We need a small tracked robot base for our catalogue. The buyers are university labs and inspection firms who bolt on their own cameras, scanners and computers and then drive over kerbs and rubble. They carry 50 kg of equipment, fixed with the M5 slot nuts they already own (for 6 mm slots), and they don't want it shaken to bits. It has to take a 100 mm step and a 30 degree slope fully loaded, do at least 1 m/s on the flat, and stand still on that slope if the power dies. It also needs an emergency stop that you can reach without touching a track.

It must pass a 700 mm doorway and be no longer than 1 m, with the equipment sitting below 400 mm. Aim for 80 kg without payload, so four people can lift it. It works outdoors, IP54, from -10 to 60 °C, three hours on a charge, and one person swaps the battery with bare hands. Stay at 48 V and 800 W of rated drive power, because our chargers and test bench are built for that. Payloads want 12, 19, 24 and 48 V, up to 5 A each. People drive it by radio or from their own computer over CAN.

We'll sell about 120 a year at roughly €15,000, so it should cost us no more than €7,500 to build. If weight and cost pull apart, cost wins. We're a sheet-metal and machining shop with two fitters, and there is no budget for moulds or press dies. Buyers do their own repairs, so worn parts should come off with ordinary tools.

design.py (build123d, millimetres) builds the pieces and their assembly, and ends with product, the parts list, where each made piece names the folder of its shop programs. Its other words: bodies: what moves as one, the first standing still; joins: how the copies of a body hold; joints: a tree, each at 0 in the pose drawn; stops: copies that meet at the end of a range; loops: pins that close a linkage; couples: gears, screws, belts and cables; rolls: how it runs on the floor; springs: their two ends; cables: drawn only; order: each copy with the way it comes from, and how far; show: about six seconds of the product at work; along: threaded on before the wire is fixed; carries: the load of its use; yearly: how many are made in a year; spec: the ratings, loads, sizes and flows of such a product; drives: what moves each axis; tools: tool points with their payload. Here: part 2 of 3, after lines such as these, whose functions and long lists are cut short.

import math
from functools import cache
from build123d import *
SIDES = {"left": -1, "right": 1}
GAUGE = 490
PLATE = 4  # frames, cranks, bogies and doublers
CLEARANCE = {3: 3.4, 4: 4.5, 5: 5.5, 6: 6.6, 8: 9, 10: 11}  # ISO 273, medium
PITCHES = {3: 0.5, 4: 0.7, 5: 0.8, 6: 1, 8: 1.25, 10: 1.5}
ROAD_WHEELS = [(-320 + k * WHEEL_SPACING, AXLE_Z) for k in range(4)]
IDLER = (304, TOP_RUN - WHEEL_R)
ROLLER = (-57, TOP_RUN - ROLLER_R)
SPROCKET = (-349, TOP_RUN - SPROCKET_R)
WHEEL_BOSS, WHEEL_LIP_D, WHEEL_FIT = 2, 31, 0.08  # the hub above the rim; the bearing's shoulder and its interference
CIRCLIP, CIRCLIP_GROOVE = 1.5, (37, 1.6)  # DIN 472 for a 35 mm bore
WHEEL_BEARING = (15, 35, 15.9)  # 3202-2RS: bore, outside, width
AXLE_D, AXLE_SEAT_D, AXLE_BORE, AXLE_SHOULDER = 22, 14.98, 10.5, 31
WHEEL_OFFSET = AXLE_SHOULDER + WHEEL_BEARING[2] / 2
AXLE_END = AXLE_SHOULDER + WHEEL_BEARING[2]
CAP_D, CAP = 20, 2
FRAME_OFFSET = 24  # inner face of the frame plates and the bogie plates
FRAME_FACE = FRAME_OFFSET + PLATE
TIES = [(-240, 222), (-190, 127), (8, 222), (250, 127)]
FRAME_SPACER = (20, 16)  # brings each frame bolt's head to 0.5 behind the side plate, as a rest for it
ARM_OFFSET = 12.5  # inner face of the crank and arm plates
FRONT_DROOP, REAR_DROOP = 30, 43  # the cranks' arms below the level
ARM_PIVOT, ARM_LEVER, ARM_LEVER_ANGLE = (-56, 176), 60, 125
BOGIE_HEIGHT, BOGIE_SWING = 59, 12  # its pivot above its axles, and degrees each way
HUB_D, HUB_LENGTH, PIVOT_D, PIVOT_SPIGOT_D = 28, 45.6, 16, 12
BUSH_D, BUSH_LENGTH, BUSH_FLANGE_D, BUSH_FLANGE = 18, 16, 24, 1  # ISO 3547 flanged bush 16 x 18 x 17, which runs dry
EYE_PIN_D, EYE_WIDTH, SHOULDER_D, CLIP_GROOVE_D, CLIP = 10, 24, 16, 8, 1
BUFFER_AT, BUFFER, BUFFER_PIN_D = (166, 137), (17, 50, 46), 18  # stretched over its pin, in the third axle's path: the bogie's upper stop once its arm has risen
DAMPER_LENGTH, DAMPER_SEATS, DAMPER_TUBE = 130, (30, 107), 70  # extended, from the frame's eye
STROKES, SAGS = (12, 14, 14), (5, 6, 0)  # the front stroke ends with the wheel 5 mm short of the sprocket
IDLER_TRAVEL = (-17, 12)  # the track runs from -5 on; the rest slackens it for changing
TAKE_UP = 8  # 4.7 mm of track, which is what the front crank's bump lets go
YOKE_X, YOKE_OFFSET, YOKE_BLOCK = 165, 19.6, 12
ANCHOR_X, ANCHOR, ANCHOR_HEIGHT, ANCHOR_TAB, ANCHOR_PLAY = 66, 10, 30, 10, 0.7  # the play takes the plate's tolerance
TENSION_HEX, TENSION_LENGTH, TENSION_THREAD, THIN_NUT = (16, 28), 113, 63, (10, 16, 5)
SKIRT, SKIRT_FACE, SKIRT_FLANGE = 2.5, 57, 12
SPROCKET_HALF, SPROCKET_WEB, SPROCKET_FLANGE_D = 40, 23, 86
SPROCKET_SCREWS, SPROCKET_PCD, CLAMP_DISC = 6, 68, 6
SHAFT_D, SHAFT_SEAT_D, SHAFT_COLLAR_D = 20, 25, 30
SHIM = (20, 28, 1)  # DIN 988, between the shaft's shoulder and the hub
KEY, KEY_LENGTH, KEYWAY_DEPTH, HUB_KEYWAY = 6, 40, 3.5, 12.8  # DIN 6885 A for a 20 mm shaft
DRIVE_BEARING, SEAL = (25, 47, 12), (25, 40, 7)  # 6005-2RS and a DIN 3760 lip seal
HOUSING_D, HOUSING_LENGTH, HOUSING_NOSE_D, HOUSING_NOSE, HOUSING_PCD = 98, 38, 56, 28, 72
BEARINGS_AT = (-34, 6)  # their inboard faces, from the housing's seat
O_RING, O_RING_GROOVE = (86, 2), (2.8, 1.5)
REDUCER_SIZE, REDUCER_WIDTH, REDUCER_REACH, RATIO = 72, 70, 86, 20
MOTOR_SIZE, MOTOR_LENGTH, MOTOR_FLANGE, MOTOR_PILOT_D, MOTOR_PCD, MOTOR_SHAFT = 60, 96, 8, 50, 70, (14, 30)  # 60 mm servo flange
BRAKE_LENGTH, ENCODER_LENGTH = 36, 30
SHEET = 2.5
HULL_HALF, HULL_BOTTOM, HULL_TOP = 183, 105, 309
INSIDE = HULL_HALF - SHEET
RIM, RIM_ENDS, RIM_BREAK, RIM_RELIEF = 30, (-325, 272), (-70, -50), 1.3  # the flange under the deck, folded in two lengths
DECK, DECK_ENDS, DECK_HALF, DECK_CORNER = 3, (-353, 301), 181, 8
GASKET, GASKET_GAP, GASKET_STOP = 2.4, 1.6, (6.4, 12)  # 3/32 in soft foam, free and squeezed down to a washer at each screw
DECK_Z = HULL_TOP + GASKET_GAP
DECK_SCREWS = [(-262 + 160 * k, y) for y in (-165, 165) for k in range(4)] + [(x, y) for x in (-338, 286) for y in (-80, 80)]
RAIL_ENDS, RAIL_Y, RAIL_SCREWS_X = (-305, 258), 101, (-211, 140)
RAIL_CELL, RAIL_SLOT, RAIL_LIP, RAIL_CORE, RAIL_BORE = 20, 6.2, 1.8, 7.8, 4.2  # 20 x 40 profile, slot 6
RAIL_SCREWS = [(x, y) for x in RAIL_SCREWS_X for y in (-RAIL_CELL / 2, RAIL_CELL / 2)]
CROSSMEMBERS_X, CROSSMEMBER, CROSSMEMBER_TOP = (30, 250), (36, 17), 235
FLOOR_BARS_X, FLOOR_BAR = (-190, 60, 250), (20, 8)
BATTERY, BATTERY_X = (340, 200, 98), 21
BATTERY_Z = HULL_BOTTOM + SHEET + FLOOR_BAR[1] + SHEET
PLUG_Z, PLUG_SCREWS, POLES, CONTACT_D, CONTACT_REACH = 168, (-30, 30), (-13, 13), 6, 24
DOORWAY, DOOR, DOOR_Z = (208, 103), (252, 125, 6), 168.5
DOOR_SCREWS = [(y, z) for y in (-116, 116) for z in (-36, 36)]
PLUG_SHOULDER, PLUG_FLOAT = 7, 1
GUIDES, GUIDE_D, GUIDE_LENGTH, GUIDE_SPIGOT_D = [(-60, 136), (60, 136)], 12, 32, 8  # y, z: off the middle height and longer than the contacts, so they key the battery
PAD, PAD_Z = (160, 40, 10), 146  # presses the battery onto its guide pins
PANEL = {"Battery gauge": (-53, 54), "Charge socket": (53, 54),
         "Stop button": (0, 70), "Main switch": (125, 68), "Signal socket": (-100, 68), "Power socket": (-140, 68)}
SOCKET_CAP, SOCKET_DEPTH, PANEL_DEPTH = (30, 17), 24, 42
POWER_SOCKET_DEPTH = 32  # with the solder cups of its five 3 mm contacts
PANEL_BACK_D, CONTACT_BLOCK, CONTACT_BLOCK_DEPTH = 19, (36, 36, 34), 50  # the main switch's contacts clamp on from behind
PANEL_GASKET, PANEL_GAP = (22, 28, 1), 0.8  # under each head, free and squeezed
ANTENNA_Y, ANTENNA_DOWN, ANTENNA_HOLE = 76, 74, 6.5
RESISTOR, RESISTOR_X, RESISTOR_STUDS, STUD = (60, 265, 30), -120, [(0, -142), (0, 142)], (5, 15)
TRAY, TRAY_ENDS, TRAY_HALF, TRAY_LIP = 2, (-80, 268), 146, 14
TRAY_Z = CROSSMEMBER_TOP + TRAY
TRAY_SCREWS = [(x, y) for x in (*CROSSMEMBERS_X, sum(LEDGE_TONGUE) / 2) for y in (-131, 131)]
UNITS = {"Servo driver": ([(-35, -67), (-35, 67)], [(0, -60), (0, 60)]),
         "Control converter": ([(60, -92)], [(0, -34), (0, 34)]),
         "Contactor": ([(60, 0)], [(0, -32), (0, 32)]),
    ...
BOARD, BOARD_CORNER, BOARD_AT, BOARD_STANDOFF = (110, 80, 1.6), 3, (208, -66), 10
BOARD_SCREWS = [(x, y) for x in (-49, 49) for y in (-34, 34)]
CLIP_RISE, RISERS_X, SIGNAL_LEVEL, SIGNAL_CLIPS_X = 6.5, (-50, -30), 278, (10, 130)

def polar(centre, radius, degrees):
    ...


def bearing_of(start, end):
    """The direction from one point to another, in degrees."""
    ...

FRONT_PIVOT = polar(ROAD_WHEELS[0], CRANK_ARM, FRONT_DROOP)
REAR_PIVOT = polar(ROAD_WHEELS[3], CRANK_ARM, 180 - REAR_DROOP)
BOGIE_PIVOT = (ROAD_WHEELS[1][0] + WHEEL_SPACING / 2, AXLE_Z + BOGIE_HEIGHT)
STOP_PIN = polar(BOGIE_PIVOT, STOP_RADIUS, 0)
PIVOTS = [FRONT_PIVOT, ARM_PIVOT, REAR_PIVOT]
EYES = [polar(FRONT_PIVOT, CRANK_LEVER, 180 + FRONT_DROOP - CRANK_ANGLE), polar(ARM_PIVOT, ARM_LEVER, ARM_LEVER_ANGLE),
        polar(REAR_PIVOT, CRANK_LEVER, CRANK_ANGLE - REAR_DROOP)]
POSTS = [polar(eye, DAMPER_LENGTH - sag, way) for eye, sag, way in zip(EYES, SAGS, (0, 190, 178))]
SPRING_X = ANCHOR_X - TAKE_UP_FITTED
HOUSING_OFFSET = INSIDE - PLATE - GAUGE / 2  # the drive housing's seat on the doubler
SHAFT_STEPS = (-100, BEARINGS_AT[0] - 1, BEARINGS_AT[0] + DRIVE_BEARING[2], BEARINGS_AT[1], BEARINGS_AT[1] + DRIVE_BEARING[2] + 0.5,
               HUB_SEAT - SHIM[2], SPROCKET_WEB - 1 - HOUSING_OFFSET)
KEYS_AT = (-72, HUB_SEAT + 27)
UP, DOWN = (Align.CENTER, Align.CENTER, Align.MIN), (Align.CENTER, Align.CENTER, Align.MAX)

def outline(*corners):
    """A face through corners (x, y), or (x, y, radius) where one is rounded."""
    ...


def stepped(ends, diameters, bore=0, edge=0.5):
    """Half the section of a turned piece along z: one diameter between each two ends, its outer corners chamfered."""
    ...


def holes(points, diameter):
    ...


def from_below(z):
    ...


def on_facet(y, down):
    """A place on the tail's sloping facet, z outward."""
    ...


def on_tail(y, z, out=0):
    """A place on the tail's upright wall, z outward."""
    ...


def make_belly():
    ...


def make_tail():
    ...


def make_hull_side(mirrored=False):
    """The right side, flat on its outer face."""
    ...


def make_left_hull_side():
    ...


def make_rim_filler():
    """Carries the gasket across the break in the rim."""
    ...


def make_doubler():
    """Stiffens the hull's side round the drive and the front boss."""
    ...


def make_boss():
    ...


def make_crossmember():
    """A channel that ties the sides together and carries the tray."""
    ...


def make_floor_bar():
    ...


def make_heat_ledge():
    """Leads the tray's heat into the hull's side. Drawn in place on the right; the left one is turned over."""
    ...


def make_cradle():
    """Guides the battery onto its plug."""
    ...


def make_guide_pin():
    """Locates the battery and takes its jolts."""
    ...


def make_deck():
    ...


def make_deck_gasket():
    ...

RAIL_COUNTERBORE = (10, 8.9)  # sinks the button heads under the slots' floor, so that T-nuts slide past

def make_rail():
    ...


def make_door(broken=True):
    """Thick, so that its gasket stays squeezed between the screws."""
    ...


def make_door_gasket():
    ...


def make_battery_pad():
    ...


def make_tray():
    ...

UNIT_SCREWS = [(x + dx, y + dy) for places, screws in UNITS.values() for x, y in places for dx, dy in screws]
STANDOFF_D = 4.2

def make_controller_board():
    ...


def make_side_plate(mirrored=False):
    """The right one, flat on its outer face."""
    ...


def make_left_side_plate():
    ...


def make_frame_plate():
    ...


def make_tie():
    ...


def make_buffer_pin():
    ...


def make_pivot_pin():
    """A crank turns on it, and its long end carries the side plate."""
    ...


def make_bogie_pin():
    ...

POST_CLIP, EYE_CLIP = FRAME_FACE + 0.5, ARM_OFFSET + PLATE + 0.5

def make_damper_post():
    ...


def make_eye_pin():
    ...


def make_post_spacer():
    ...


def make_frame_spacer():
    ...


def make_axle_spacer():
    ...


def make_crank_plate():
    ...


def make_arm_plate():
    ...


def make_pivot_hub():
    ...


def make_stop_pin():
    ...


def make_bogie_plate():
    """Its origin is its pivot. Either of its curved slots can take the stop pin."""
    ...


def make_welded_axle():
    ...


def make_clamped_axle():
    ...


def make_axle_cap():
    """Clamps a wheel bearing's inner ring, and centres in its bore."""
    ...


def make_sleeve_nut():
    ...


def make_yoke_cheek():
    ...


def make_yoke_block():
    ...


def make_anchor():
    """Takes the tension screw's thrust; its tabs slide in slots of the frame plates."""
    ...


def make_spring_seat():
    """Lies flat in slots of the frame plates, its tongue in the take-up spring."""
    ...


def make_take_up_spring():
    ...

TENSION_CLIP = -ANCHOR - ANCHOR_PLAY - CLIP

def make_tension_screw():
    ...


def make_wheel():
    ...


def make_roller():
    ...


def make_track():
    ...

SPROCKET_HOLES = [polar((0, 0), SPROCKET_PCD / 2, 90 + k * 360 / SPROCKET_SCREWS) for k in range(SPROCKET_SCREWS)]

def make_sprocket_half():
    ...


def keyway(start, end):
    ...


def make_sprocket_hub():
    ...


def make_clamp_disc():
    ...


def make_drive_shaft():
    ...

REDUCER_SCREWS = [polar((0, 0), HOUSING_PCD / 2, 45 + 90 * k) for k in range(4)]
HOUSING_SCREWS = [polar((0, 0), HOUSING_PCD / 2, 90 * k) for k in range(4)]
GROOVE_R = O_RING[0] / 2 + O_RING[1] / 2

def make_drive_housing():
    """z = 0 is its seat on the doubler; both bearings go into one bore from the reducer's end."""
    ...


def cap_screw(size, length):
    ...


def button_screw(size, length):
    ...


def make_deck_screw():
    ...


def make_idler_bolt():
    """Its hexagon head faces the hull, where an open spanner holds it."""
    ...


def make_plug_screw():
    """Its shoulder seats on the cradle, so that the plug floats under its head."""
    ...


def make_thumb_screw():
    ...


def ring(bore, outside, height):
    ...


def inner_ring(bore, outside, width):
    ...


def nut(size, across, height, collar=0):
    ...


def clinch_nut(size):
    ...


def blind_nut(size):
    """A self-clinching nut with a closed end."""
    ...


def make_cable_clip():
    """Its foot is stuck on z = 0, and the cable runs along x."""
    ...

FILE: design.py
def make_clip():
    with BuildPart() as clip:
        add(ring(CLIP_GROOVE_D, 16, CLIP))
        Box(16, 7, 3 * CLIP, align=(Align.MIN, Align.CENTER, Align.CENTER), mode=Mode.SUBTRACT)
    return clip.part


def make_bush():
    with BuildPart() as bush:
        revolve(stepped((-BUSH_LENGTH, 0, BUSH_FLANGE), (BUSH_D + 0.06, BUSH_FLANGE_D), PIVOT_D + 0.03, edge=0.3))
    return bush.part


def make_circlip():
    with BuildPart() as clip:
        add(ring(WHEEL_LIP_D, CIRCLIP_GROOVE[0], CIRCLIP))
        Box(CIRCLIP_GROOVE[0], 6, 3 * CIRCLIP, align=(Align.MIN, Align.CENTER, Align.CENTER), mode=Mode.SUBTRACT)
    return clip.part


def make_key():
    with BuildPart() as key:
        with BuildSketch(Plane((0, 0, 0), x_dir=(0, 0, 1), z_dir=(1, 0, 0))):
            SlotOverall(KEY_LENGTH, KEY)
        extrude(amount=KEY)
    return key.part


def make_o_ring():
    with BuildPart() as seal:
        Torus(GROOVE_R, O_RING[1] / 2)
    return seal.part


def make_lip_seal():
    inner, outer = SEAL[0] / 2, SEAL[1] / 2
    with BuildPart() as seal:
        revolve(Plane.XZ * outline((outer, 0), (outer, SEAL[2]), (inner + 1, SEAL[2]), (inner - 0.2, 2), (inner + 2, 1), (inner + 2.5, 5), (outer - 1.5, 5), (outer - 1.5, 0)))
    return seal.part


# Bought units: their insides are left out

def eye(z):
    with Locations((0, 0, z)):
        Cylinder(10, EYE_WIDTH, rotation=(90, 0, 0))


def eye_bore(z):
    with Locations((0, 0, z)):
        Cylinder(EYE_PIN_D / 2 + 0.02, EYE_WIDTH, rotation=(90, 0, 0), mode=Mode.SUBTRACT)


def make_damper_body():
    with BuildPart() as body:
        revolve(stepped((6, 14, DAMPER_SEATS[0] - 6, DAMPER_SEATS[0], DAMPER_TUBE), (14, 22, 36, 22)))
        eye(0)
        eye_bore(0)
        revolve(stepped((DAMPER_SEATS[0], DAMPER_TUBE - 6, DAMPER_TUBE), (18, 8.1), edge=0), mode=Mode.SUBTRACT)
    return body.part


def damper_rod(stroke):
    """Its piston tops out under the body's cap, and its bump stop meets the body after the stroke."""
    with BuildPart() as rod:
        revolve(stepped((DAMPER_TUBE - 14, DAMPER_TUBE - 6, DAMPER_TUBE + stroke, DAMPER_SEATS[1], DAMPER_SEATS[1] + 4, DAMPER_LENGTH - 6), (17.9, 8, 20, 36, 14), edge=0))
        eye(DAMPER_LENGTH)
        eye_bore(DAMPER_LENGTH)
    return rod.part


def damper_spring(sag):
    return ring(25, 35, DAMPER_SEATS[1] - DAMPER_SEATS[0] - sag)


REDUCER_AXIS = -HOUSING_LENGTH - REDUCER_WIDTH / 2
MOTOR_SCREWS = [polar((0, 0), MOTOR_PCD / 2, 45 + 90 * k) for k in range(4)]
OUTPUT_D, INPUT_D, INPUT_ENDS = 35, 26, (17.8, REDUCER_REACH - 6)
ALONG_X = Plane.YZ.location


def make_reducer_case():
    """Its output axis is z, and its motor flange looks along x."""
    half = REDUCER_WIDTH / 2
    with BuildPart() as case:
        with BuildSketch():
            RectangleRounded(REDUCER_SIZE, REDUCER_SIZE, 8)
        extrude(amount=half, both=True)
        with Locations((0, 0, half)):
            Cylinder(DRIVE_BEARING[1] / 2 - 0.01, HOUSING_LENGTH + BEARINGS_AT[0] - 0.3, align=UP)
        with Locations(ALONG_X):
            Cylinder(MOTOR_SIZE / 2, REDUCER_REACH, align=UP)
        with BuildSketch(Plane.YZ.offset(REDUCER_REACH)):
            RectangleRounded(MOTOR_SIZE, MOTOR_SIZE, 4)
        extrude(amount=-16)
        revolve(stepped((2 - half, half - 2, half, half + 5), (OUTPUT_D + 0.1, SHAFT_SEAT_D + 2, OUTPUT_D), edge=0), mode=Mode.SUBTRACT)
        revolve(ALONG_X * stepped((0, INPUT_ENDS[0] + 4.8, INPUT_ENDS[1] + 0.2, REDUCER_REACH), (16.2, INPUT_D + 0.1, 22), edge=0), Axis.X, mode=Mode.SUBTRACT)
        with Locations(ALONG_X * Pos(0, 0, REDUCER_REACH)):
            Cylinder(MOTOR_PILOT_D / 2 + 0.01, 4, align=DOWN, mode=Mode.SUBTRACT)
            with Locations(*MOTOR_SCREWS):
                Cylinder(2.5, 12, align=DOWN, mode=Mode.SUBTRACT)
        holes(REDUCER_SCREWS, CLEARANCE[6])
    return case.part


def make_reducer_output():
    half = REDUCER_WIDTH / 2 - 2.2
    with BuildPart() as sleeve:
        revolve(stepped((-half, half), (OUTPUT_D,), SHAFT_D))
        keyway(-half, half)
    return sleeve.part


def make_reducer_input():
    with BuildPart() as sleeve:
        revolve(stepped((INPUT_ENDS[0], INPUT_ENDS[0] + 5, INPUT_ENDS[1]), (16, INPUT_D)))
        with Locations((0, 0, REDUCER_REACH)):
            Cylinder(MOTOR_SHAFT[0] / 2, MOTOR_SHAFT[1] + 1, align=DOWN, mode=Mode.SUBTRACT)
            Box(10.3, 5, MOTOR_SHAFT[1] + 1, align=(Align.MIN, Align.CENTER, Align.MAX), mode=Mode.SUBTRACT)
    return sleeve.part


ROTOR_STEPS = (-MOTOR_SHAFT[1], 14, 80, MOTOR_LENGTH + BRAKE_LENGTH + 12)
MOTOR_PLUG, BRAKE_PLUG, ENCODER_PLUG, PLUG_TOP = 76, MOTOR_LENGTH + BRAKE_LENGTH / 2, MOTOR_LENGTH + BRAKE_LENGTH + ENCODER_LENGTH / 2, MOTOR_SIZE / 2 + 12


def make_motor_stator():
    """Its flange is on z = 0 and its plug on top, along y."""
    with BuildPart() as stator:
        with BuildSketch():
            RectangleRounded(MOTOR_SIZE, MOTOR_SIZE, 4)
        extrude(amount=MOTOR_LENGTH)
        with Locations(*[(x * 1.1, y * 1.1, MOTOR_FLANGE) for x, y in MOTOR_SCREWS]):
            Box(15, 15, MOTOR_LENGTH, align=UP, mode=Mode.SUBTRACT)
        Cylinder(MOTOR_PILOT_D / 2, 3, align=DOWN)
        with Locations((0, PLUG_TOP - 7, MOTOR_PLUG)):
            Box(22, 14, 20)
        holes(MOTOR_SCREWS, CLEARANCE[5])
        revolve(stepped((-3, ROTOR_STEPS[1] - 0.2, ROTOR_STEPS[2] + 0.2, MOTOR_LENGTH), (14.1, 33, 14.1), edge=0), mode=Mode.SUBTRACT)
    return stator.part


def make_motor_rotor():
    with BuildPart() as rotor:
        revolve(stepped(ROTOR_STEPS, (MOTOR_SHAFT[0], 32, MOTOR_SHAFT[0])))
        with Locations((0, 0, -MOTOR_SHAFT[1] + 3)):
            Box(9, 5, 20, align=(Align.MIN, Align.CENTER, Align.MIN))
    return rotor.part


def make_brake():
    """Springs apply it, and its coil lifts it."""
    with BuildPart() as brake:
        revolve(stepped((0, BRAKE_LENGTH), (MOTOR_SIZE,), edge=1))
        with Locations((0, PLUG_TOP - 7, BRAKE_LENGTH / 2)):
            Box(12, 14, 12)
        Hole(MOTOR_SHAFT[0] / 2 + 0.1)
    return brake.part


def make_encoder():
    with BuildPart() as encoder:
        revolve(stepped((0, ENCODER_LENGTH), (MOTOR_SIZE - 4,), edge=2))
        Cylinder(7.1, 14, align=UP, mode=Mode.SUBTRACT)
        with Locations((0, PLUG_TOP - 9, ENCODER_LENGTH / 2)):
            Box(16, 18, 14)
    return encoder.part


def make_battery():
    """Its socket and two guide bores are in the front face; the grip in the rear one has a lip for the fingers."""
    with BuildPart() as battery:
        Box(*BATTERY, align=(Align.MIN, Align.CENTER, Align.MIN))
        fillet(battery.edges(), 5)
        with Locations((0, 0, PLUG_Z - BATTERY_Z)):
            Box(30, 40.4, 20.4, mode=Mode.SUBTRACT)
            with Locations(*[(0, y) for y in PLUG_SCREWS]):
                Box(12, 12, 12, mode=Mode.SUBTRACT)
            with Locations(*[ALONG_X * Pos(y, 0) for y in POLES]):
                Cylinder(CONTACT_D / 2 + 0.01, CONTACT_REACH + 2, align=UP, mode=Mode.SUBTRACT)
        with Locations(*[ALONG_X * Pos(y, z - BATTERY_Z) for y, z in GUIDES]):
            Cylinder(GUIDE_D / 2 + 0.4, GUIDE_LENGTH + 2, align=UP, mode=Mode.SUBTRACT)
        grip = outline((0, 52), (0, 76), (-6, 76), (-6, 92), (-30, 92), (-30, 52))
        extrude(Pos(BATTERY[0], 0) * (Plane.XZ * grip), 55, both=True, mode=Mode.SUBTRACT)
    return battery.part


EAR, PLUG_DEPTH = 3, 22


def make_battery_plug():
    with BuildPart() as plug:
        Box(78, 26, EAR, align=UP)
        Box(44, 24, PLUG_DEPTH, align=UP)
        Box(40, 20, SHEET + 14, align=DOWN)
        chamfer(plug.faces().sort_by(Axis.Z)[0].edges(), 2.5)
        holes([(y, 0) for y in PLUG_SCREWS], PLUG_SHOULDER + 2 * PLUG_FLOAT)
        holes([(y, 0) for y in POLES], CONTACT_D)
    return plug.part


def make_battery_contact():
    with BuildPart() as contact:
        revolve(stepped((-SHEET - CONTACT_REACH, PLUG_DEPTH), (CONTACT_D,)))
    return contact.part


def unit(size, screws, terminals, fins=0, screw=4):
    """A cased unit on a foot with two ears. Terminals stand on its top: (x, y, length, width)."""
    with BuildPart() as part:
        with BuildSketch():
            RectangleRounded(max(size[0], 2 * abs(screws[0][0]) + 10), max(size[1], 2 * abs(screws[0][1]) + 10), 3)
        extrude(amount=EAR)
        with BuildSketch():
            RectangleRounded(*size[:2], 2)
        extrude(amount=size[2])
        if fins:
            with Locations((0, 0, size[2])), GridLocations(6, 0, fins, 1):
                Box(3, size[1], 8, mode=Mode.SUBTRACT)
        for x, y, length, width in terminals:
            with Locations((x, y, size[2] - 4)):
                Box(length, width, 4 + TERMINAL, align=UP)
        holes(screws, CLEARANCE[screw])
    return part.part


TERMINAL = 8
UNIT_SIZES = {"Servo driver": (76, 108, 26), "Control converter": (36, 56, 20), "Contactor": (48, 52, 30), "Main fuse": (44, 56, 20), "Fuse block": (56, 80, 20),
              "Converter": (58, 58, 22), "Receiver": (44, 26, 14)}
TERMINALS = {"Servo driver": [(-30, 0, 12, 96), (30, 0, 12, 96)], "Control converter": [(0, -22, 22, 8), (0, 22, 22, 8)], "Contactor": [(-12, 0, 12, 40), (12, 0, 12, 40)],
             "Main fuse": [(-14, 0, 12, 20), (14, 0, 12, 48)], "Fuse block": [(-20, -12, 12, 48), (-20, 28, 12, 14), (20, 0, 12, 72)],
             "Converter": [(-22, 0, 8, 30), (22, 0, 8, 30)], "Receiver": [(-15, 0, 8, 14), (15, 0, 8, 8)]}


def make_unit(name):
    return unit(UNIT_SIZES[name], UNITS[name][1], TERMINALS[name], fins={"Servo driver": 7, "Converter": 5}.get(name, 0))


def make_resistor():
    return unit(RESISTOR, RESISTOR_STUDS, [(0, 0, 12, 24)], fins=9, screw=STUD[0])


def make_stud():
    with BuildPart() as stud:
        Cylinder(STUD[0] / 2, STUD[1], align=UP)
    return stud.part


def panel_part(head, height, behind, bore=0):
    """A 22 mm panel part: its head stands on a gasket above z = 0, its thread and terminals reach down."""
    with BuildPart() as part:
        revolve(stepped((-behind, -14, PANEL_GAP, height), (PANEL_BACK_D, 22, head), edge=1))
        if bore:
            with Locations((0, 0, height)):
                Cylinder(bore / 2, height + 10, align=DOWN, mode=Mode.SUBTRACT)
    return part.part


def make_switch_contacts():
    with BuildPart() as block:
        with Locations((0, 0, -CONTACT_BLOCK_DEPTH)):
            Box(*CONTACT_BLOCK, align=UP)
        fillet(block.edges().filter_by(Axis.Z), 4)
        Cylinder(PANEL_BACK_D / 2, PANEL_DEPTH, align=DOWN, mode=Mode.SUBTRACT)
    return block.part


STOP_TRAVEL, STOP_COLLAR = 4, 7


def make_stop_head():
    with BuildPart() as head:
        revolve(Plane.XZ * outline((0, -10 + STOP_TRAVEL), (5.95, -10 + STOP_TRAVEL), (5.95, STOP_COLLAR + STOP_TRAVEL), (15, STOP_COLLAR + STOP_TRAVEL), (20, 13), (20, 19, 5), (0, 25)))
    return head.part


def make_switch_knob():
    with BuildPart() as knob:
        revolve(stepped((-9.8, 8.2, 12), (11.9, 26)))
        with BuildSketch(Plane.XY.offset(12)):
            SlotOverall(32, 8)
        extrude(amount=10)
    return knob.part


ANTENNA_THREAD, ANTENNA_KNUCKLE, ANTENNA_LENGTH = 12, 12, 44


def make_antenna():
    """An SMA bulkhead with its knuckle, the whip upright when it stands on the 45 degree facet."""
    with BuildPart() as antenna:
        revolve(stepped((-ANTENNA_THREAD, 0, ANTENNA_KNUCKLE), (6.35, 9), edge=0))
        with Locations(Location((0, 0, ANTENNA_KNUCKLE), (-45, 0, 0))):
            Sphere(5.5)
            Cylinder(4, ANTENNA_LENGTH, align=UP)
        fillet(antenna.edges().filter_by(GeomType.CIRCLE).sort_by(Axis.Y)[-1], 3.5)
    return antenna.part


# Places

WAYS = (1, -1)  # outward and inward of a track's middle
STATIONS = [*ROAD_WHEELS, IDLER, ROLLER]
WASHER = {5: (5.3, 10, 1), 8: (8.4, 21, 4)}  # ISO 7089, and DIN 7349 for M8
CLAMPED, WELDED = (1, 2, 5), (0, 3, 4)  # the stations with each kind of axle

# Axles, as side and station. The end wheels' long bolts stay below the hull, and the left idler's points outward; all others face the hull and are short.
AXLES = [(side, k) for side in SIDES.values() for k in range(len(STATIONS))]
END_AXLES, LEFT_IDLER = [(side, k) for side, k in AXLES if k in (0, 3)], (SIDES["left"], 4)
LONG_AXLES = [*END_AXLES, LEFT_IDLER]
SHORT_AXLES = [which for which in AXLES if which not in LONG_AXLES]


def point(side, at, offset=0):
    return [at[0], side * (GAUGE / 2 + offset), at[1]]


def across(side, at, offset=0, way=1):
    """On an axis across a track: z points outward, or inward if way is -1."""
    return Plane(point(side, at, offset), x_dir=(1, 0, 0), z_dir=(0, side * way, 0)).location


def upright(place, angle=0, flip=False):
    """A flat piece stood on edge, its x turned up by angle; flipped, it shows its other face."""
    x, z = polar((0, 0), 1, angle)
    return Plane(place, x_dir=(x, 0, z), z_dir=(0, 1 if flip else -1, 0)).location


def lengthwise(place):
    return Plane(place, x_dir=(0, 1, 0), z_dir=(1, 0, 0)).location


def each(places):
    """Copies on the left track, then on the right."""
    return [place for side in SIDES.values() for place in places(side)]


def pairs(centres, offset):
    """A copy on each side of a track's middle, facing away from it."""
    return each(lambda side: [across(side, at, way * offset, way) for at in centres for way in WAYS])


def singles(centres, offset=0, way=1):
    return each(lambda side: [across(side, at, offset, way) for at in centres])


def plates(at, offset, angle=0, flip=False):
    return lambda side: [upright(point(side, at, way * (offset + PLATE / 2)), angle, flip) for way in WAYS]


def crank_places(side):
    return plates(FRONT_PIVOT, ARM_OFFSET, 180 + FRONT_DROOP, True)(side) + plates(REAR_PIVOT, ARM_OFFSET, -REAR_DROOP)(side)


def damper_places(side):
    ways = [polar((0, 0), 1, bearing_of(post, end)) for post, end in zip(POSTS, EYES)]
    return [Plane(point(side, post), x_dir=(z, 0, -x), z_dir=(x, 0, z)).location for post, (x, z) in zip(POSTS, ways)]


def on_axles(axles, offset, way=1):
    return [across(side, STATIONS[k], way * offset, way) for side, k in axles]


def drive(offset, way=1):
    return singles([SPROCKET], HOUSING_OFFSET + offset, way)


def motor(back=0):
    return [lengthwise(point(side, (SPROCKET[0] + REDUCER_REACH + back, SPROCKET[1]), HOUSING_OFFSET + REDUCER_AXIS)) for side in SIDES.values()]


def on_yoke_axis(x):
    return [lengthwise(point(side, (x, IDLER[1]))) for side in SIDES.values()]


def patterned(places, points):
    return [place * Pos(*at) for place in places for at in points]


def on_tray(points, up=0):
    return [Pos(x, y, TRAY_Z + up) for x, y in points]


BOLT_FACE = AXLE_END + CAP
RAIL_BOLTS = [(x, side * RAIL_Y + y) for side in SIDES.values() for x, y in RAIL_SCREWS]
STANDOFFS = [(BOARD_AT[0] + x, BOARD_AT[1] + y) for x, y in BOARD_SCREWS]
BOARD_Z = BOARD_STANDOFF - TRAY  # above the tray
PLUG_PLACE = Plane((BATTERY_X - SHEET, 0, PLUG_Z), x_dir=(0, 1, 0), z_dir=(-1, 0, 0)).location
PANEL_PLACES = {name: on_facet(*at) for name, at in PANEL.items()}
RESISTOR_PLACE = Pos(RESISTOR_X, 0, HULL_BOTTOM + SHEET)
FLIP = Rot(180, 0, 0)
CABLE_CLIPS = [Plane((x, side * INSIDE, 230), x_dir=(0, 0, 1), z_dir=(0, -side, 0)).location for x, side in ((RISERS_X[0], 1), (RISERS_X[0], -1), (RISERS_X[1], -1))]
CABLE_CLIPS += [Plane((x, -INSIDE, SIGNAL_LEVEL), x_dir=(1, 0, 0), z_dir=(0, 1, 0)).location for x in SIGNAL_CLIPS_X]

if __name__ == "__main__":
    frame_plate, crank_plate, arm_plate, bogie_plate, yoke_cheek = make_frame_plate(), make_crank_plate(), make_arm_plate(), make_bogie_plate(), make_yoke_cheek()
    damper_body, (front, middle, rear) = make_damper_body(), (each(damper_places)[k::3] for k in range(3))

    def copies(piece, places):
        return [place * piece for place in places]

    assembly = Compound(children=[
        Location() * make_belly(),  # Hull belly-1
        Location() * make_tail(),  # Hull tail-1
        upright((0, -HULL_HALF, 0)) * make_left_hull_side(),  # Left hull side-1
        upright((0, HULL_HALF, 0)) * make_hull_side(),  # Right hull side-1
        *copies(make_rim_filler(), [Pos(sum(RIM_BREAK) / 2, side * (INSIDE - (RIM - SHEET) / 2), HULL_TOP - SHEET) for side in SIDES.values()]),  # Rim filler
        *copies(make_doubler(), [upright(point(side, SPROCKET, HOUSING_OFFSET + PLATE / 2)) for side in SIDES.values()]),  # Doubler
        *copies(make_boss(), singles(TIES, HULL_HALF - GAUGE / 2)),  # Frame boss
        *copies(make_crossmember(), [Pos(x, 0, CROSSMEMBER_TOP) for x in CROSSMEMBERS_X]),  # Crossmember
        *copies(make_floor_bar(), [Pos(x, 0, HULL_BOTTOM + SHEET) for x in FLOOR_BARS_X]),  # Floor bar
        *copies(make_heat_ledge(), [Pos(0, 0, CROSSMEMBER_TOP - SHEET / 2) * turn for turn in (FLIP, Location())]),  # Heat ledge
        Pos(BATTERY_X - SHEET, 0, BATTERY_Z - SHEET) * make_cradle(),  # Battery cradle-1
        *copies(make_guide_pin(), [lengthwise((BATTERY_X, y, z)) for y, z in GUIDES]),  # Guide pin
        *copies(blind_nut(4), [Pos(x, y, HULL_TOP - SHEET) * FLIP for x, y in DECK_SCREWS]),  # Deck nut
        *copies(blind_nut(5), [on_tail(y, DOOR_Z + z, -SHEET) * FLIP for y, z in DOOR_SCREWS]),  # Door nut
        *copies(clinch_nut(5), [Pos(x, y, CROSSMEMBER_TOP - SHEET) * FLIP for x, y in TRAY_SCREWS]),  # Tray nut
        *copies(clinch_nut(4), [PLUG_PLACE * Pos(y, 0, -SHEET) * FLIP for y in PLUG_SCREWS]),  # Plug nut
        Pos(0, 0, HULL_TOP) * make_deck_gasket(),  # Deck gasket-1
        *copies(ring(*GASKET_STOP, GASKET_GAP), [Pos(x, y, HULL_TOP) for x, y in DECK_SCREWS]),  # Deck washer
        Pos(0, 0, DECK_Z) * make_deck(),  # Deck-1
        *copies(make_deck_screw(), [Pos(x, y, DECK_Z + DECK) for x, y in DECK_SCREWS]),  # Deck screw, nylon patch
        *copies(make_rail(), [Pos(0, side * RAIL_Y, DECK_Z + DECK + RAIL_CELL / 2) for side in SIDES.values()]),  # Rail
        *copies(blind_nut(5), [Pos(x, y, DECK_Z) * FLIP for x, y in RAIL_BOLTS]),  # Rail nut
        *copies(button_screw(5, 18), [Pos(x, y, DECK_Z + DECK + RAIL_CELL - RAIL_COUNTERBORE[1]) for x, y in RAIL_BOLTS]),  # Rail screw, thread lock
        on_tail(0, DOOR_Z, GASKET_GAP - GASKET) * make_door_gasket(),  # Door gasket-1
        *copies(ring(*GASKET_STOP, GASKET_GAP), [on_tail(y, DOOR_Z + z) for y, z in DOOR_SCREWS]),  # Door washer
        on_tail(0, DOOR_Z, GASKET_GAP) * make_door(),  # Battery door-1
        on_tail(0, PAD_Z, GASKET_GAP - PAD[2]) * make_battery_pad(),  # Battery pad-1
        *copies(ring(*WASHER[5]), [on_tail(y, DOOR_Z + z, GASKET_GAP + DOOR[2]) for y, z in DOOR_SCREWS]),  # Thumb screw washer
        *copies(make_thumb_screw(), [on_tail(y, DOOR_Z + z, GASKET_GAP + DOOR[2] + WASHER[5][2]) for y, z in DOOR_SCREWS]),  # Thumb screw

        *copies(make_drive_housing(), drive(0)),  # Drive housing
        *copies(make_drive_shaft(), drive(0)),  # Drive shaft
        *copies(inner_ring(DRIVE_BEARING[0], 32, DRIVE_BEARING[2]), patterned(drive(0), [(0, 0, z) for z in BEARINGS_AT])),  # Drive bearing inner ring
        *copies(ring(32.5, *DRIVE_BEARING[1:]), patterned(drive(0), [(0, 0, z) for z in BEARINGS_AT])),  # Drive bearing outer ring
        *copies(make_lip_seal(), drive(HOUSING_NOSE - SEAL[2])),  # Shaft seal
        *copies(ring(*SHIM), drive(SHAFT_STEPS[5])),  # Sprocket shim
        *copies(make_o_ring(), drive(O_RING[1] / 2 - O_RING_GROOVE[1])),  # Housing O-ring
        *copies(make_key(), patterned(drive(0), [(SHAFT_D / 2 - KEYWAY_DEPTH, 0, z) for z in KEYS_AT])),  # Key
        *copies(button_screw(8, 20), patterned(drive(PLATE + SHEET), HOUSING_SCREWS)),  # Housing screw, thread lock
        *copies(make_reducer_case(), drive(REDUCER_AXIS)),  # Reducer case
        *copies(make_reducer_output(), drive(REDUCER_AXIS)),  # Reducer output
        *copies(make_reducer_input(), motor(-REDUCER_REACH)),  # Reducer input
        *copies(cap_screw(6, 80), patterned(drive(-HOUSING_LENGTH - REDUCER_WIDTH, -1), REDUCER_SCREWS)),  # Reducer screw, thread lock
        *copies(make_motor_stator(), motor()),  # Motor stator
        *copies(make_motor_rotor(), motor()),  # Motor rotor
        *copies(make_brake(), motor(MOTOR_LENGTH)),  # Motor brake
        *copies(make_encoder(), motor(MOTOR_LENGTH + BRAKE_LENGTH)),  # Motor encoder
        *copies(cap_screw(5, 16), patterned(motor(MOTOR_FLANGE), MOTOR_SCREWS)),  # Motor screw, thread lock
        *copies(make_sprocket_hub(), singles([SPROCKET])),  # Sprocket hub
        *copies(make_sprocket_half(), pairs([SPROCKET], 0)),  # Sprocket half
        *copies(make_clamp_disc(), singles([SPROCKET], SPROCKET_WEB)),  # Clamp disc
        *copies(cap_screw(6, 60), patterned(singles([SPROCKET], SPROCKET_WEB + CLAMP_DISC), SPROCKET_HOLES)),  # Sprocket screw, thread lock
        *copies(cap_screw(8, 20), singles([SPROCKET], SPROCKET_WEB + CLAMP_DISC)),  # Shaft screw, thread lock

        *copies(frame_plate, each(plates((0, 0), FRAME_OFFSET))),  # Frame plate
        *copies(make_tie(), singles(TIES)),  # Frame tie
        *copies(make_frame_spacer(), singles(TIES, FRAME_FACE)),  # Frame spacer
        *copies(cap_screw(10, 90), singles(TIES, FRAME_FACE + FRAME_SPACER[1])),  # Frame bolt, thread lock
        *copies(make_pivot_pin(), singles(PIVOTS)),  # Pivot pin
        *copies(ring(*WASHER[8]), singles(PIVOTS, -FRAME_FACE, -1)),  # Pivot washer
        *copies(button_screw(8, 20), singles(PIVOTS, -FRAME_FACE - WASHER[8][2], -1)),  # Pivot screw, thread lock
        *copies(make_damper_post(), singles(POSTS, 0, -1)),  # Damper post
        *copies(make_post_spacer(), pairs(POSTS, EYE_WIDTH / 2 + 0.2)),  # Post spacer
        *copies(make_clip(), singles(POSTS, -POST_CLIP, -1)),  # Post clip
        *copies(crank_plate, each(crank_places)),  # Crank plate
        *copies(arm_plate, each(plates(ARM_PIVOT, ARM_OFFSET))),  # Arm plate

        *copies(make_pivot_hub(), singles([*PIVOTS, BOGIE_PIVOT])),  # Pivot hub
        *copies(make_bush(), pairs([*PIVOTS, BOGIE_PIVOT], HUB_LENGTH / 2)),  # Bush
        *copies(make_eye_pin(), singles(EYES, 0, -1)),  # Eye pin
        *copies(make_clip(), singles(EYES, -EYE_CLIP, -1)),  # Eye clip
        *copies(damper_body, front),  # Front damper body
        *copies(damper_rod(STROKES[0]), patterned(front, [(0, 0, -SAGS[0])])),  # Front damper rod
        *copies(damper_spring(SAGS[0]), patterned(front, [(0, 0, DAMPER_SEATS[0])])),  # Front damper spring
        *copies(damper_body, middle),  # Middle damper body
        *copies(damper_rod(STROKES[1]), patterned(middle, [(0, 0, -SAGS[1])])),  # Middle damper rod
        *copies(damper_spring(SAGS[1]), patterned(middle, [(0, 0, DAMPER_SEATS[0])])),  # Middle damper spring
        *copies(damper_body, rear),  # Rear damper body
        *copies(damper_rod(STROKES[2]), patterned(rear, [(0, 0, -SAGS[2])])),  # Rear damper rod
        *copies(damper_spring(SAGS[2]), patterned(rear, [(0, 0, DAMPER_SEATS[0])])),  # Rear damper spring
        *copies(make_buffer_pin(), singles([BUFFER_AT])),  # Buffer pin
        *copies(ring(*BUFFER), singles([BUFFER_AT], -BUFFER[2] / 2)),  # Buffer
        *copies(make_stop_pin(), singles([STOP_PIN])),  # Stop pin
        *copies(bogie_plate, each(plates(BOGIE_PIVOT, FRAME_OFFSET))),  # Bogie plate
        *copies(make_bogie_pin(), singles([BOGIE_PIVOT])),  # Bogie pin
        *copies(ring(*WASHER[8]), pairs([BOGIE_PIVOT], FRAME_FACE)),  # Bogie washer
        *copies(button_screw(8, 20), pairs([BOGIE_PIVOT], FRAME_FACE + WASHER[8][2])),  # Bogie screw, thread lock
        *copies(yoke_cheek, each(plates(IDLER, YOKE_OFFSET))),  # Yoke cheek
        *copies(make_yoke_block(), on_yoke_axis(YOKE_X)),  # Yoke block
        *copies(make_anchor(), on_yoke_axis(ANCHOR_X)),  # Tension anchor
        *copies(make_tension_screw(), on_yoke_axis(ANCHOR_X + ANCHOR)),  # Tension screw
        *copies(make_clip(), on_yoke_axis(ANCHOR_X + ANCHOR + TENSION_CLIP)),  # Tension clip
        *copies(nut(*THIN_NUT), on_yoke_axis(YOKE_X - THIN_NUT[2])),  # Jam nut
        *copies(make_take_up_spring(), on_yoke_axis(SPRING_X)),  # Take-up spring
        *copies(make_spring_seat(), [Pos(*point(side, (SPRING_X, IDLER[1]))) for side in SIDES.values()]),  # Spring seat

        *copies(make_welded_axle(), singles([STATIONS[k] for k in WELDED])),  # Welded axle
        *copies(make_clamped_axle(), singles([STATIONS[k] for k in CLAMPED])),  # Clamped axle
        *copies(make_axle_spacer(), pairs([STATIONS[k] for k in CLAMPED], FRAME_FACE)),  # Axle spacer
        *copies(make_wheel(), pairs(STATIONS[:5], WHEEL_OFFSET)),  # Wheel
        *copies(make_roller(), pairs([ROLLER], WHEEL_OFFSET)),  # Return roller
        *copies(inner_ring(WHEEL_BEARING[0], 23, WHEEL_BEARING[2]), pairs(STATIONS, AXLE_SHOULDER)),  # Wheel bearing inner ring
        *copies(ring(23.1, *WHEEL_BEARING[1:]), pairs(STATIONS, AXLE_SHOULDER)),  # Wheel bearing outer ring
        *copies(make_circlip(), pairs(STATIONS, AXLE_END)),  # Wheel circlip
        *copies(make_axle_cap(), on_axles(AXLES, AXLE_END) + on_axles(LONG_AXLES, AXLE_END, -1)),  # Axle cap
        *copies(cap_screw(10, 110), on_axles(END_AXLES, BOLT_FACE)),  # Axle bolt
        *copies(make_idler_bolt(), on_axles([LEFT_IDLER], BOLT_FACE, -1)),  # Idler bolt
        *copies(nut(10, 16, 8.4, 3), on_axles(END_AXLES, BOLT_FACE, -1) + on_axles([LEFT_IDLER], BOLT_FACE)),  # Axle nut
        *copies(cap_screw(10, 100), on_axles(SHORT_AXLES, BOLT_FACE)),  # Short axle bolt, thread lock
        *copies(make_sleeve_nut(), on_axles(SHORT_AXLES, AXLE_END, -1)),  # Sleeve nut
        *copies(make_track(), [upright(point(side, (0, 0))) for side in SIDES.values()]),  # Track
        upright(point(-1, (0, 0), SKIRT_FACE)) * make_left_side_plate(),  # Left side plate-1
        upright(point(1, (0, 0), SKIRT_FACE)) * make_side_plate(),  # Right side plate-1
        *copies(button_screw(5, 10), singles(PIVOTS, SKIRT_FACE)),  # Side plate screw, thread lock

        Pos(BATTERY_X, 0, BATTERY_Z) * make_battery(),  # Battery-1
        PLUG_PLACE * make_battery_plug(),  # Battery plug-1
        *copies(make_battery_contact(), patterned([PLUG_PLACE], [(y, 0) for y in POLES])),  # Battery contact
        *copies(make_plug_screw(), patterned([PLUG_PLACE], [(y, 0) for y in PLUG_SCREWS])),  # Plug screw, nylon patch
        *copies(make_cable_clip(), CABLE_CLIPS),  # Cable clip
        RESISTOR_PLACE * make_resistor(),  # Brake resistor-1
        *copies(make_stud(), patterned([RESISTOR_PLACE], [(*at, -SHEET) for at in RESISTOR_STUDS])),  # Resistor stud
        *copies(nut(STUD[0], 8, 4.7, 1.5), patterned([RESISTOR_PLACE], [(*at, EAR) for at in RESISTOR_STUDS])),  # Resistor nut
        Pos(0, 0, CROSSMEMBER_TOP) * make_tray(),  # Equipment tray-1
        *copies(button_screw(5, 10), on_tray(TRAY_SCREWS)),  # Tray screw, thread lock
        *copies(clinch_nut(4), [place * FLIP for place in on_tray(UNIT_SCREWS, -TRAY)]),  # Unit nut
        *copies(cap_screw(4, 8), on_tray(UNIT_SCREWS, EAR)),  # Unit screw, nylon patch
        *copies(make_unit("Servo driver"), on_tray(UNITS["Servo driver"][0])),  # Servo driver
        *copies(make_unit("Control converter"), on_tray(UNITS["Control converter"][0])),  # Control converter
        *copies(make_unit("Contactor"), on_tray(UNITS["Contactor"][0])),  # Contactor
        *copies(make_unit("Main fuse"), on_tray(UNITS["Main fuse"][0])),  # Main fuse
        *copies(make_unit("Fuse block"), on_tray(UNITS["Fuse block"][0])),  # Fuse block
        on_tray(UNITS["Converter"][0])[0] * make_unit("Converter"),  # Converter 12 V-1
        on_tray(UNITS["Converter"][0])[1] * make_unit("Converter"),  # Converter 19 V-1
        on_tray(UNITS["Converter"][0])[2] * make_unit("Converter"),  # Converter 24 V-1
        *copies(make_unit("Receiver"), on_tray(UNITS["Receiver"][0])),  # Receiver
        *copies(ring(3, STANDOFF_D, BOARD_STANDOFF), on_tray(STANDOFFS, -TRAY)),  # Standoff
        on_tray([BOARD_AT], BOARD_Z)[0] * make_controller_board(),  # Controller board-1
        *copies(cap_screw(3, 6), on_tray(STANDOFFS, BOARD_Z + BOARD[2])),  # Board screw, nylon patch
        PANEL_PLACES["Stop button"] * panel_part(30, STOP_COLLAR, PANEL_DEPTH, 12),  # Stop button body-1
        PANEL_PLACES["Stop button"] * make_stop_head(),  # Stop button head-1
        PANEL_PLACES["Main switch"] * panel_part(34, 8, PANEL_DEPTH, 12),  # Main switch body-1
        PANEL_PLACES["Main switch"] * make_switch_knob(),  # Main switch knob-1
        PANEL_PLACES["Main switch"] * make_switch_contacts(),  # Main switch contacts-1
        PANEL_PLACES["Battery gauge"] * panel_part(*SOCKET_CAP, SOCKET_DEPTH),  # Battery gauge-1
        PANEL_PLACES["Charge socket"] * panel_part(*SOCKET_CAP, SOCKET_DEPTH),  # Charge socket-1
        PANEL_PLACES["Signal socket"] * panel_part(*SOCKET_CAP, SOCKET_DEPTH),  # Signal socket-1
        PANEL_PLACES["Power socket"] * panel_part(*SOCKET_CAP, POWER_SOCKET_DEPTH),  # Power socket-1
        *copies(ring(*PANEL_GASKET), patterned(PANEL_PLACES.values(), [(0, 0, (PANEL_GAP - PANEL_GASKET[2]) / 2)])),  # Panel gasket
        *copies(nut(22, 27, 5), [place * from_below(-SHEET) for place in PANEL_PLACES.values()]),  # Panel nut
        on_facet(ANTENNA_Y, ANTENNA_DOWN) * make_antenna(),  # Antenna-1
        on_facet(ANTENNA_Y, ANTENNA_DOWN) * from_below(-SHEET) * nut(6.35, 8, 2),  # Antenna nut-1
    ])


# The product

def named(name, *numbers):
    return [f"{name}-{n + 1}" for n in numbers]


def all_of(name, count):
    return named(name, *range(count))


def made(material, finish, *names, **more):
    return {name: {"folder": name.lower().replace(" ", "_").replace("-", "_"), "material": material, "finish": finish, **more} for name in names}


def bought(name, what, finish=None, material=None, grams=None, **more):
    given = {"finish": finish, "material": material, "grams": grams}
    return {name: {"bought": what, **{key: value for key, value in given.items() if value}, **more}}


def thread(d, pitch, start, end, male=False):
    return {"male": male, "d": d, "pitch": pitch, "from": list(start), "to": list(end)}


def put(copies, way, travel):
    return {"put": copies, "from": list(way), "travel": travel}


def steer(copies, *moves):
    return {"put": copies, "path": [list(move) for move in moves]}


def group(name, first, *steps):
    return {"group": name, "steps": [{"put": first}, *steps]}


def swing(k, closed):
    """How far an arm stands above its rest when its damper is closed by so much."""
    lever, base = math.dist(PIVOTS[k], EYES[k]), math.dist(PIVOTS[k], POSTS[k])
    corner = lambda length: math.degrees(math.acos((lever ** 2 + base ** 2 - length ** 2) / (2 * lever * base)))
    return round(corner(DAMPER_LENGTH - SAGS[k]) - corner(DAMPER_LENGTH - closed), 1)


X, Y, Z = Vector(1, 0, 0), Vector(0, 1, 0), Vector(0, 0, 1)
FACET = (X + Z).normalized()
MOTOR_TORQUE, MOTOR_PEAK, MOTOR_RPM, EFFICIENCY = 1.27, 3.5, 3000, 0.9
STATION_NAMES = ("front wheel", "second wheel", "third wheel", "rear wheel", "idler", "roller")
ARM_NAMES, DAMPER_NAMES = ("front crank", "bogie arm", "rear crank"), ("Front damper", "Middle damper", "Rear damper")
bodies = {"hull": []}
joints, joins, couples, loops, stops, springs, drives, rolling = ([] for _ in range(8))
drive_steps, gear_steps = [], []


def joint(name, kind, parent, members, at, axis, **more):
    bodies[name] = members
    joints.append({"name": name, "type": kind, "on": parent, "moves": name, "at": at, "axis": list(axis), **more})


def bolting(side, k):
    """The steps that bolt a station's two wheels to their axle."""
    out, outer_cap = Y * side, put(named("Axle cap", AXLES.index((side, k))), Y * side, 10)
    if (side, k) in SHORT_AXLES:
        n = SHORT_AXLES.index((side, k))
        return [outer_cap, put(named("Sleeve nut", n), -out, 10), put(named("Short axle bolt, thread lock", n), out, 120)]
    n = LONG_AXLES.index((side, k))
    bolt, way = (["Idler bolt-1"], -out) if (side, k) == LEFT_IDLER else (named("Axle bolt", n), out)
    return [outer_cap, put(named("Axle cap", len(AXLES) + n), -out, 10), put(bolt, way, 120), put(named("Axle nut", n), -way, 20)]


def track_side(word, side):
    """The bodies, joints, joins and order of assembly of one drive and its running gear."""
    out = Vector(0, side, 0)

    def own(name, per_side=1, *numbers):
        return named(name, *[(side > 0) * per_side + n for n in numbers or range(per_side)])

    def from_both(copies, travel):
        return [put(copies[0::2], out, travel), put(copies[1::2], -out, travel)]

    # Drive: motor, reducer, shaft, sprocket
    inner, outer, keys = own("Drive bearing inner ring", 2), own("Drive bearing outer ring", 2), own("Key", 2)
    halves, track, sprocket = own("Sprocket half", 2), own("Track")[0], f"{word} drive"
    joint(sprocket, "hinge", "hull", own("Drive shaft") + inner + keys + own("Sprocket shim") + own("Reducer output") + own("Sprocket hub") + halves + own("Clamp disc")
          + own("Sprocket screw, thread lock", SPROCKET_SCREWS) + own("Shaft screw, thread lock"), point(side, SPROCKET), (0, -1, 0))
    joint(f"{word} rotor", "hinge", "hull", own("Motor rotor") + own("Reducer input"), point(side, SPROCKET, HOUSING_OFFSET + REDUCER_AXIS), X * side)
    couples.append({"follows": f"{word} rotor", "drive": sprocket, "ratio": RATIO, "between": own("Reducer input") + own("Reducer output"), "unit": True})
    drives.append({"joint": sprocket, "by": own("Motor stator") + own("Motor rotor"), "speed": MOTOR_RPM * 6 / RATIO,
                   "rated": round(MOTOR_TORQUE * RATIO * EFFICIENCY), "peak": round(MOTOR_PEAK * RATIO * EFFICIENCY), "brake": True})
    joins.extend([[ring_, own("Drive shaft")[0], "press"] for ring_ in inner] + [own("Shaft seal") + own("Drive housing") + ["press"]])
    drive_steps.extend([
        group(f"{word} shaft", own("Drive shaft"), put([inner[0], outer[0]], -out, 85), put([inner[1], outer[1]], out, 90), put(keys[:1], X, 10)),
        group(f"{word} drive unit", own("Drive housing"), put([f"@{word} shaft"], -out, 135), put(own("Shaft seal"), out, 75), put(own("Sprocket shim"), out, 60), put(keys[1:], X, 10),
              put(own("Reducer case") + own("Reducer output") + own("Reducer input"), -out, 75), put(own("Reducer screw, thread lock", 4), -out, 90), put(own("Housing O-ring"), out, 10),
              put(own("Motor stator") + own("Motor rotor") + own("Motor brake") + own("Motor encoder"), X, 40), put(own("Motor screw, thread lock", 4), X, 165)),
        steer([f"@{word} drive unit"], -out * 120, X * 85, Z * 170),
        put(own("Housing screw, thread lock", 4), out, 30)])

    # Three sprung arms, each of two plates welded to its hubs
    axles = {k: own("Welded axle", 3)[WELDED.index(k)] if k in WELDED else own("Clamped axle", 3)[CLAMPED.index(k)] for k in range(6)}
    arm_steps, bogie = [], f"{word} bogie"
    for k, arm in enumerate(f"{word} {name}" for name in ARM_NAMES):
        middle = k == 1
        cheeks = own("Arm plate", 2) if middle else own("Crank plate", 4, k, k + 1)
        hubs = own("Pivot hub", 4, *((1, 3) if middle else (k,)))
        bushes = own("Bush", 8, *((2, 3, 6, 7) if middle else (2 * k, 2 * k + 1)))
        crossbar = own("Stop pin") if middle else [axles[0 if k == 0 else 3]]
        body, rod, spring = (own(f"{DAMPER_NAMES[k]} {part}")[0] for part in ("body", "rod", "spring"))
        pin, clip = own("Eye pin", 3, k), own("Eye clip", 3, k)
        x, z = polar((0, 0), 1, bearing_of(EYES[k], POSTS[k]))
        ends = [swing(k, 0), swing(k, STROKES[k])]
        joint(arm, "hinge", "hull", cheeks + hubs + bushes + crossbar + pin + clip, point(side, PIVOTS[k]), (0, 1 if k == 0 else -1, 0), range=ends, holds_by="load")
        joint(f"{arm} damper", "hinge", "hull", [body], point(side, POSTS[k]), (0, 1, 0))
        joint(f"{arm} damper rod", "slide", f"{arm} damper", [rod], point(side, EYES[k]), (x, 0, z))
        loops.append({"between": [f"{arm} damper rod", arm], "at": point(side, EYES[k]), "axis": [0, 1, 0]})
        stops.extend({"joint": arm, "at": angle, "between": [rod, body]} for angle in ends)
        seats = [point(side, (POSTS[k][0] - x * seat, POSTS[k][1] - z * seat)) for seat in (DAMPER_SEATS[0], DAMPER_SEATS[1] - SAGS[k])]
        springs.append({"copy": spring, "from": [f"{arm} damper", seats[0]], "to": [f"{arm} damper rod", seats[1]]})
        joins.extend([cheek, other, "weld"] for cheek in cheeks for other in hubs + crossbar)  # MIG fillets
        joins.extend([bush, hubs[n // 2], "press"] for n, bush in enumerate(bushes))
        steps = [put(hubs + crossbar, out, 70), put(cheeks[:1], out, 40), *from_both(bushes, 20),
                 put([body, rod, spring], (x, 0, z), 40), put(pin, out, 45), put(clip, -X, 20)]
        if middle:
            sides = own("Bogie plate", 2)
            joint(bogie, "hinge", arm, sides + own("Bogie pin") + own("Bogie washer", 2) + own("Bogie screw, thread lock", 2) + [axles[1], axles[2]],
                  point(side, BOGIE_PIVOT), (0, -1, 0), range=[-BOGIE_SWING, BOGIE_SWING], holds_by="load")
            stops.extend({"joint": bogie, "at": way * BOGIE_SWING, "between": sides[:1] + crossbar} for way in WAYS)  # once the arm has risen, the buffer ends the upward swing first
            steps += [put(own("Bogie pin"), out, 60), put(sides[1:], -out, 15), put([axles[1], axles[2]], out, 30), put(sides[:1], out, 30),
                      *from_both(own("Bogie washer", 2), 10), *from_both(own("Bogie screw, thread lock", 2), 20)]
        arm_steps.append(group(arm, cheeks[1:], *steps))

    # Tensioner: the screw pushes the yoke, whose axle runs in the frame's slots, and a spring behind its anchor follows up slack
    yoke, cheeks, block, screw = f"{word} idler slide", own("Yoke cheek", 2), own("Yoke block"), own("Tension screw")
    tensioner, lock, per_mm = f"{word} tension screw", f"{word} jam nut", 360 / PITCHES[10]
    backed_off = (YOKE_X - THIN_NUT[2] - (ANCHOR_X + ANCHOR + TENSION_LENGTH - TENSION_THREAD) - 2) * per_mm  # to the thread's run-out
    take_up, anchor, spring = f"{word} take-up", own("Tension anchor"), own("Take-up spring")
    joint(take_up, "slide", "hull", anchor, point(side, (ANCHOR_X, IDLER[1])), X, range=[0, TAKE_UP], holds_by="load")
    stops.extend({"joint": take_up, "at": travel, "between": anchor + own("Frame plate", 2, 0)} for travel in (0, TAKE_UP))
    springs.append({"copy": spring[0], "from": ["hull", point(side, (SPRING_X, IDLER[1]))], "to": [take_up, point(side, (ANCHOR_X, IDLER[1]))]})
    joint(tensioner, "hinge", take_up, screw + own("Tension clip"), point(side, IDLER), -X, range=[travel * per_mm for travel in IDLER_TRAVEL], after={lock: backed_off},
          holds_by=screw + own("Jam nut"))
    joint(lock, "screw", tensioner, own("Jam nut"), point(side, IDLER), -X, pitch=PITCHES[10], range=[0, backed_off], holds_by=own("Jam nut") + block)  # tightened to 20 N m, drawn just touching
    joint(yoke, "slide", take_up, cheeks + block + [axles[4]], point(side, IDLER), X)
    couples.append({"follows": yoke, "drive": tensioner, "ratio": 1 / per_mm, "between": block + screw})
    stops.extend({"joint": tensioner, "at": travel * per_mm, "between": [axles[4], own("Frame plate", 2)[0]]} for travel in IDLER_TRAVEL)
    joins.extend([cheek, other, "weld"] for cheek in cheeks for other in block + [axles[4]])  # MIG fillets
    arm_steps += [group(f"{word} locked screw", screw, put(own("Jam nut"), X, 35)),
                  group(yoke, cheeks[1:], put(block, out, 10), put([axles[4]], out, 35), put(cheeks[:1], out, 35), put([f"@{word} locked screw"], -X, 30),
                        put(anchor, -X, 15), put(own("Tension clip"), -Y, 20), put(spring, -X, 15), put(own("Spring seat"), -X, 15))]

    # Wheels: two discs a station, each on its own bearing
    wheel_steps, discs = [], own("Wheel", 10) + own("Return roller", 2)
    carriers = (f"{word} front crank", bogie, bogie, f"{word} rear crank", yoke, "hull")
    for k, (station, carrier) in enumerate(zip(STATIONS, carriers)):
        both = (2 * k, 2 * k + 1)
        bodies[carrier] += own("Wheel bearing inner ring", 12, *both) + [step["put"][0] for step in bolting(side, k)]
        if k in CLAMPED:
            bodies[carrier] += own("Axle spacer", 6, 2 * CLAMPED.index(k), 2 * CLAMPED.index(k) + 1)
        for n, way in zip(both, WAYS):
            name, rings = f"{word} {'outer' if way > 0 else 'inner'} {STATION_NAMES[k]}", own("Wheel bearing inner ring", 12, n) + own("Wheel bearing outer ring", 12, n)
            circlip = own("Wheel circlip", 12, n)
            joint(name, "hinge", carrier, [discs[n], rings[1], *circlip], point(side, station, way * WHEEL_OFFSET), (0, -1, 0))
            couples.append({"follows": name, "drive": sprocket, "between": [discs[n], halves[n % 2]], "belt": track})
            joins.append([discs[n], rings[1], "press"])
            wheel_steps.append(group(name, [discs[n]], put(rings, out * way, 25), put(circlip, out * way, 10)))
    joins.append(own("Buffer") + own("Buffer pin") + ["press"])
    rolling.append([f"{word} outer front wheel", discs[0]])

    # The frame is stacked on its outer plate, the dampers' posts standing in it to guide spacers and eyes. The track slides on sideways before the outer discs, and the whole is bolted to the hull.
    # Bolts are tightened to 25 N m in the axles, 12 in the pivots and 45 in the frame.
    frame, spacers, wheels = own("Frame plate", 2), own("Post spacer", 6), [f"@{step['group']}" for step in wheel_steps]
    gear_steps.extend([
        *arm_steps, *wheel_steps,
        group(f"{word} frame", frame[:1], put(own("Damper post", 3), out, 70),
              put(own("Frame tie", 4) + own("Pivot pin", 3) + own("Buffer pin") + [axles[5]], -out, 40), put(spacers[0::2], -out, 60), put(own("Buffer"), -out, 55),
              *[put([f"@{word} {name}"], -out, 110) for name in ARM_NAMES], put(spacers[1::2], -out, 50), put([f"@{yoke}"], -out, 100), put(frame[1:], -out, 40),
              put(own("Pivot washer", 3), -out, 10), put(own("Pivot screw, thread lock", 3), -out, 20), put(own("Post clip", 3), -X, 20),
              *from_both(own("Axle spacer", 6), 25), *[put([wheel_], -out, 30) for wheel_ in wheels[1::2]], put([track], out, 110),
              *[put([wheel_], out, 30) for wheel_ in wheels[0::2]], *[step for k in range(len(STATIONS)) for step in bolting(side, k)]),
        put(own("Sprocket hub"), out, 70), put(halves[1:], out, 75),
        put([f"@{word} frame"], out, 120), put(own("Frame spacer", 4), out, 30), put(own("Frame bolt, thread lock", 4), out, 100),
        put(halves[:1], out, 60), put(own("Clamp disc"), out, 40), put(own("Sprocket screw, thread lock", SPROCKET_SCREWS), out, 65), put(own("Shaft screw, thread lock"), out, 40),
        put([f"{word.title()} side plate-1"], out, 30), put(own("Side plate screw, thread lock", 3), out, 15)])


for word, side in SIDES.items():
    track_side(word, side)

joint("stop button", "slide", "hull", ["Stop button head-1"], list(PANEL_PLACES["Stop button"].position), -FACET, range=[0, STOP_TRAVEL],
      holds_by=["Stop button head-1", "Stop button body-1"])
joint("main switch", "hinge", "hull", ["Main switch knob-1"], list(PANEL_PLACES["Main switch"].position), FACET, range=[0, 90],
      holds_by=["Main switch knob-1", "Main switch body-1"])

# Hull: clinch nuts are pressed in first and plugged for coating. Seams, bosses and doublers are MIG-welded all round, the heat ledges along the whole wall edge, the inner bars in stitches.
# The rims' joints and bend reliefs are welded shut and ground flush under the gasket; no weld metal is drawn
WALLS = ["Left hull side-1", "Right hull side-1"]
RIM_OF = [WALLS[0]] * 4 + [WALLS[1]] * 4 + ["Hull belly-1"] * 2 + ["Hull tail-1"] * 2
joins += [[wall, other, "weld"] for wall in WALLS for other in ["Hull belly-1", "Hull tail-1", *all_of("Crossmember", 2), *all_of("Floor bar", 3)]] + [["Hull belly-1", "Hull tail-1", "weld"]]
joins += [[wall, other, "weld"] for k, wall in enumerate(WALLS) for other in named("Rim filler", k) + named("Heat ledge", k) + named("Doubler", k) + named("Frame boss", *range(4 * k, 4 * k + 4))]
joins += [[bar, "Hull belly-1", "weld"] for bar in all_of("Floor bar", 3)] + [["Battery cradle-1", bar, "weld"] for bar in named("Floor bar", 1, 2)]
joins += [[nut_, sheet, "press"] for nut_, sheet in zip(all_of("Deck nut", 12), RIM_OF)] + [[nut_, "Hull tail-1", "press"] for nut_ in all_of("Door nut", 4)]
joins += [[nut_, f"Crossmember-{k // 2 + 1}", "press"] for k, nut_ in enumerate(all_of("Tray nut", 4))]
joins += [[nut_, ledge, "press"] for nut_, ledge in zip(named("Tray nut", 4, 5), all_of("Heat ledge", 2))]
joins += [[nut_, "Battery cradle-1", "press"] for nut_ in all_of("Plug nut", 2)] + [[pin, "Battery cradle-1", "weld"] for pin in all_of("Guide pin", 2)]
joins += [[stud, "Hull belly-1", "press"] for stud in all_of("Resistor stud", 2)]
joins += [[part, "Equipment tray-1", "press"] for part in all_of("Unit nut", len(UNIT_SCREWS)) + all_of("Standoff", 4)]
joins += [[nut_, "Deck-1", "press"] for nut_ in all_of("Rail nut", 8)] + [["Main switch contacts-1", "Main switch body-1", "clamp"]]

# Foam and clips are self-adhesive
joins += [[foam, "Battery door-1", "glue"] for foam in ("Door gasket-1", "Battery pad-1")] + [["Deck gasket-1", rim, "glue"] for rim in dict.fromkeys(RIM_OF)]
joins += [[clip, wall, "glue"] for clip, wall in zip(all_of("Cable clip", len(CABLE_CLIPS)), WALLS[1:] + WALLS[:1] * 4)]

TRAY_UNITS = all_of("Servo driver", 2) + [f"{name}-1" for name in ("Control converter", "Contactor", "Main fuse", "Fuse block",
                                                                   "Converter 12 V", "Converter 19 V", "Converter 24 V", "Receiver")]
order = [
    group("left wall", WALLS[:1], put(named("Deck nut", 0, 1, 2, 3), -Z, 10), put(["Rim filler-1", "Doubler-1"], Y, 35), put(named("Frame boss", 0, 1, 2, 3), -Y, 20)),
    group("right wall", WALLS[1:], put(named("Deck nut", 4, 5, 6, 7), -Z, 10), put(["Rim filler-2", "Doubler-2"], -Y, 35), put(named("Frame boss", 4, 5, 6, 7), Y, 20)),
    group("tail", ["Hull tail-1"], put(named("Deck nut", 10, 11), -Z, 10), put(all_of("Door nut", 4), -X, 10)),
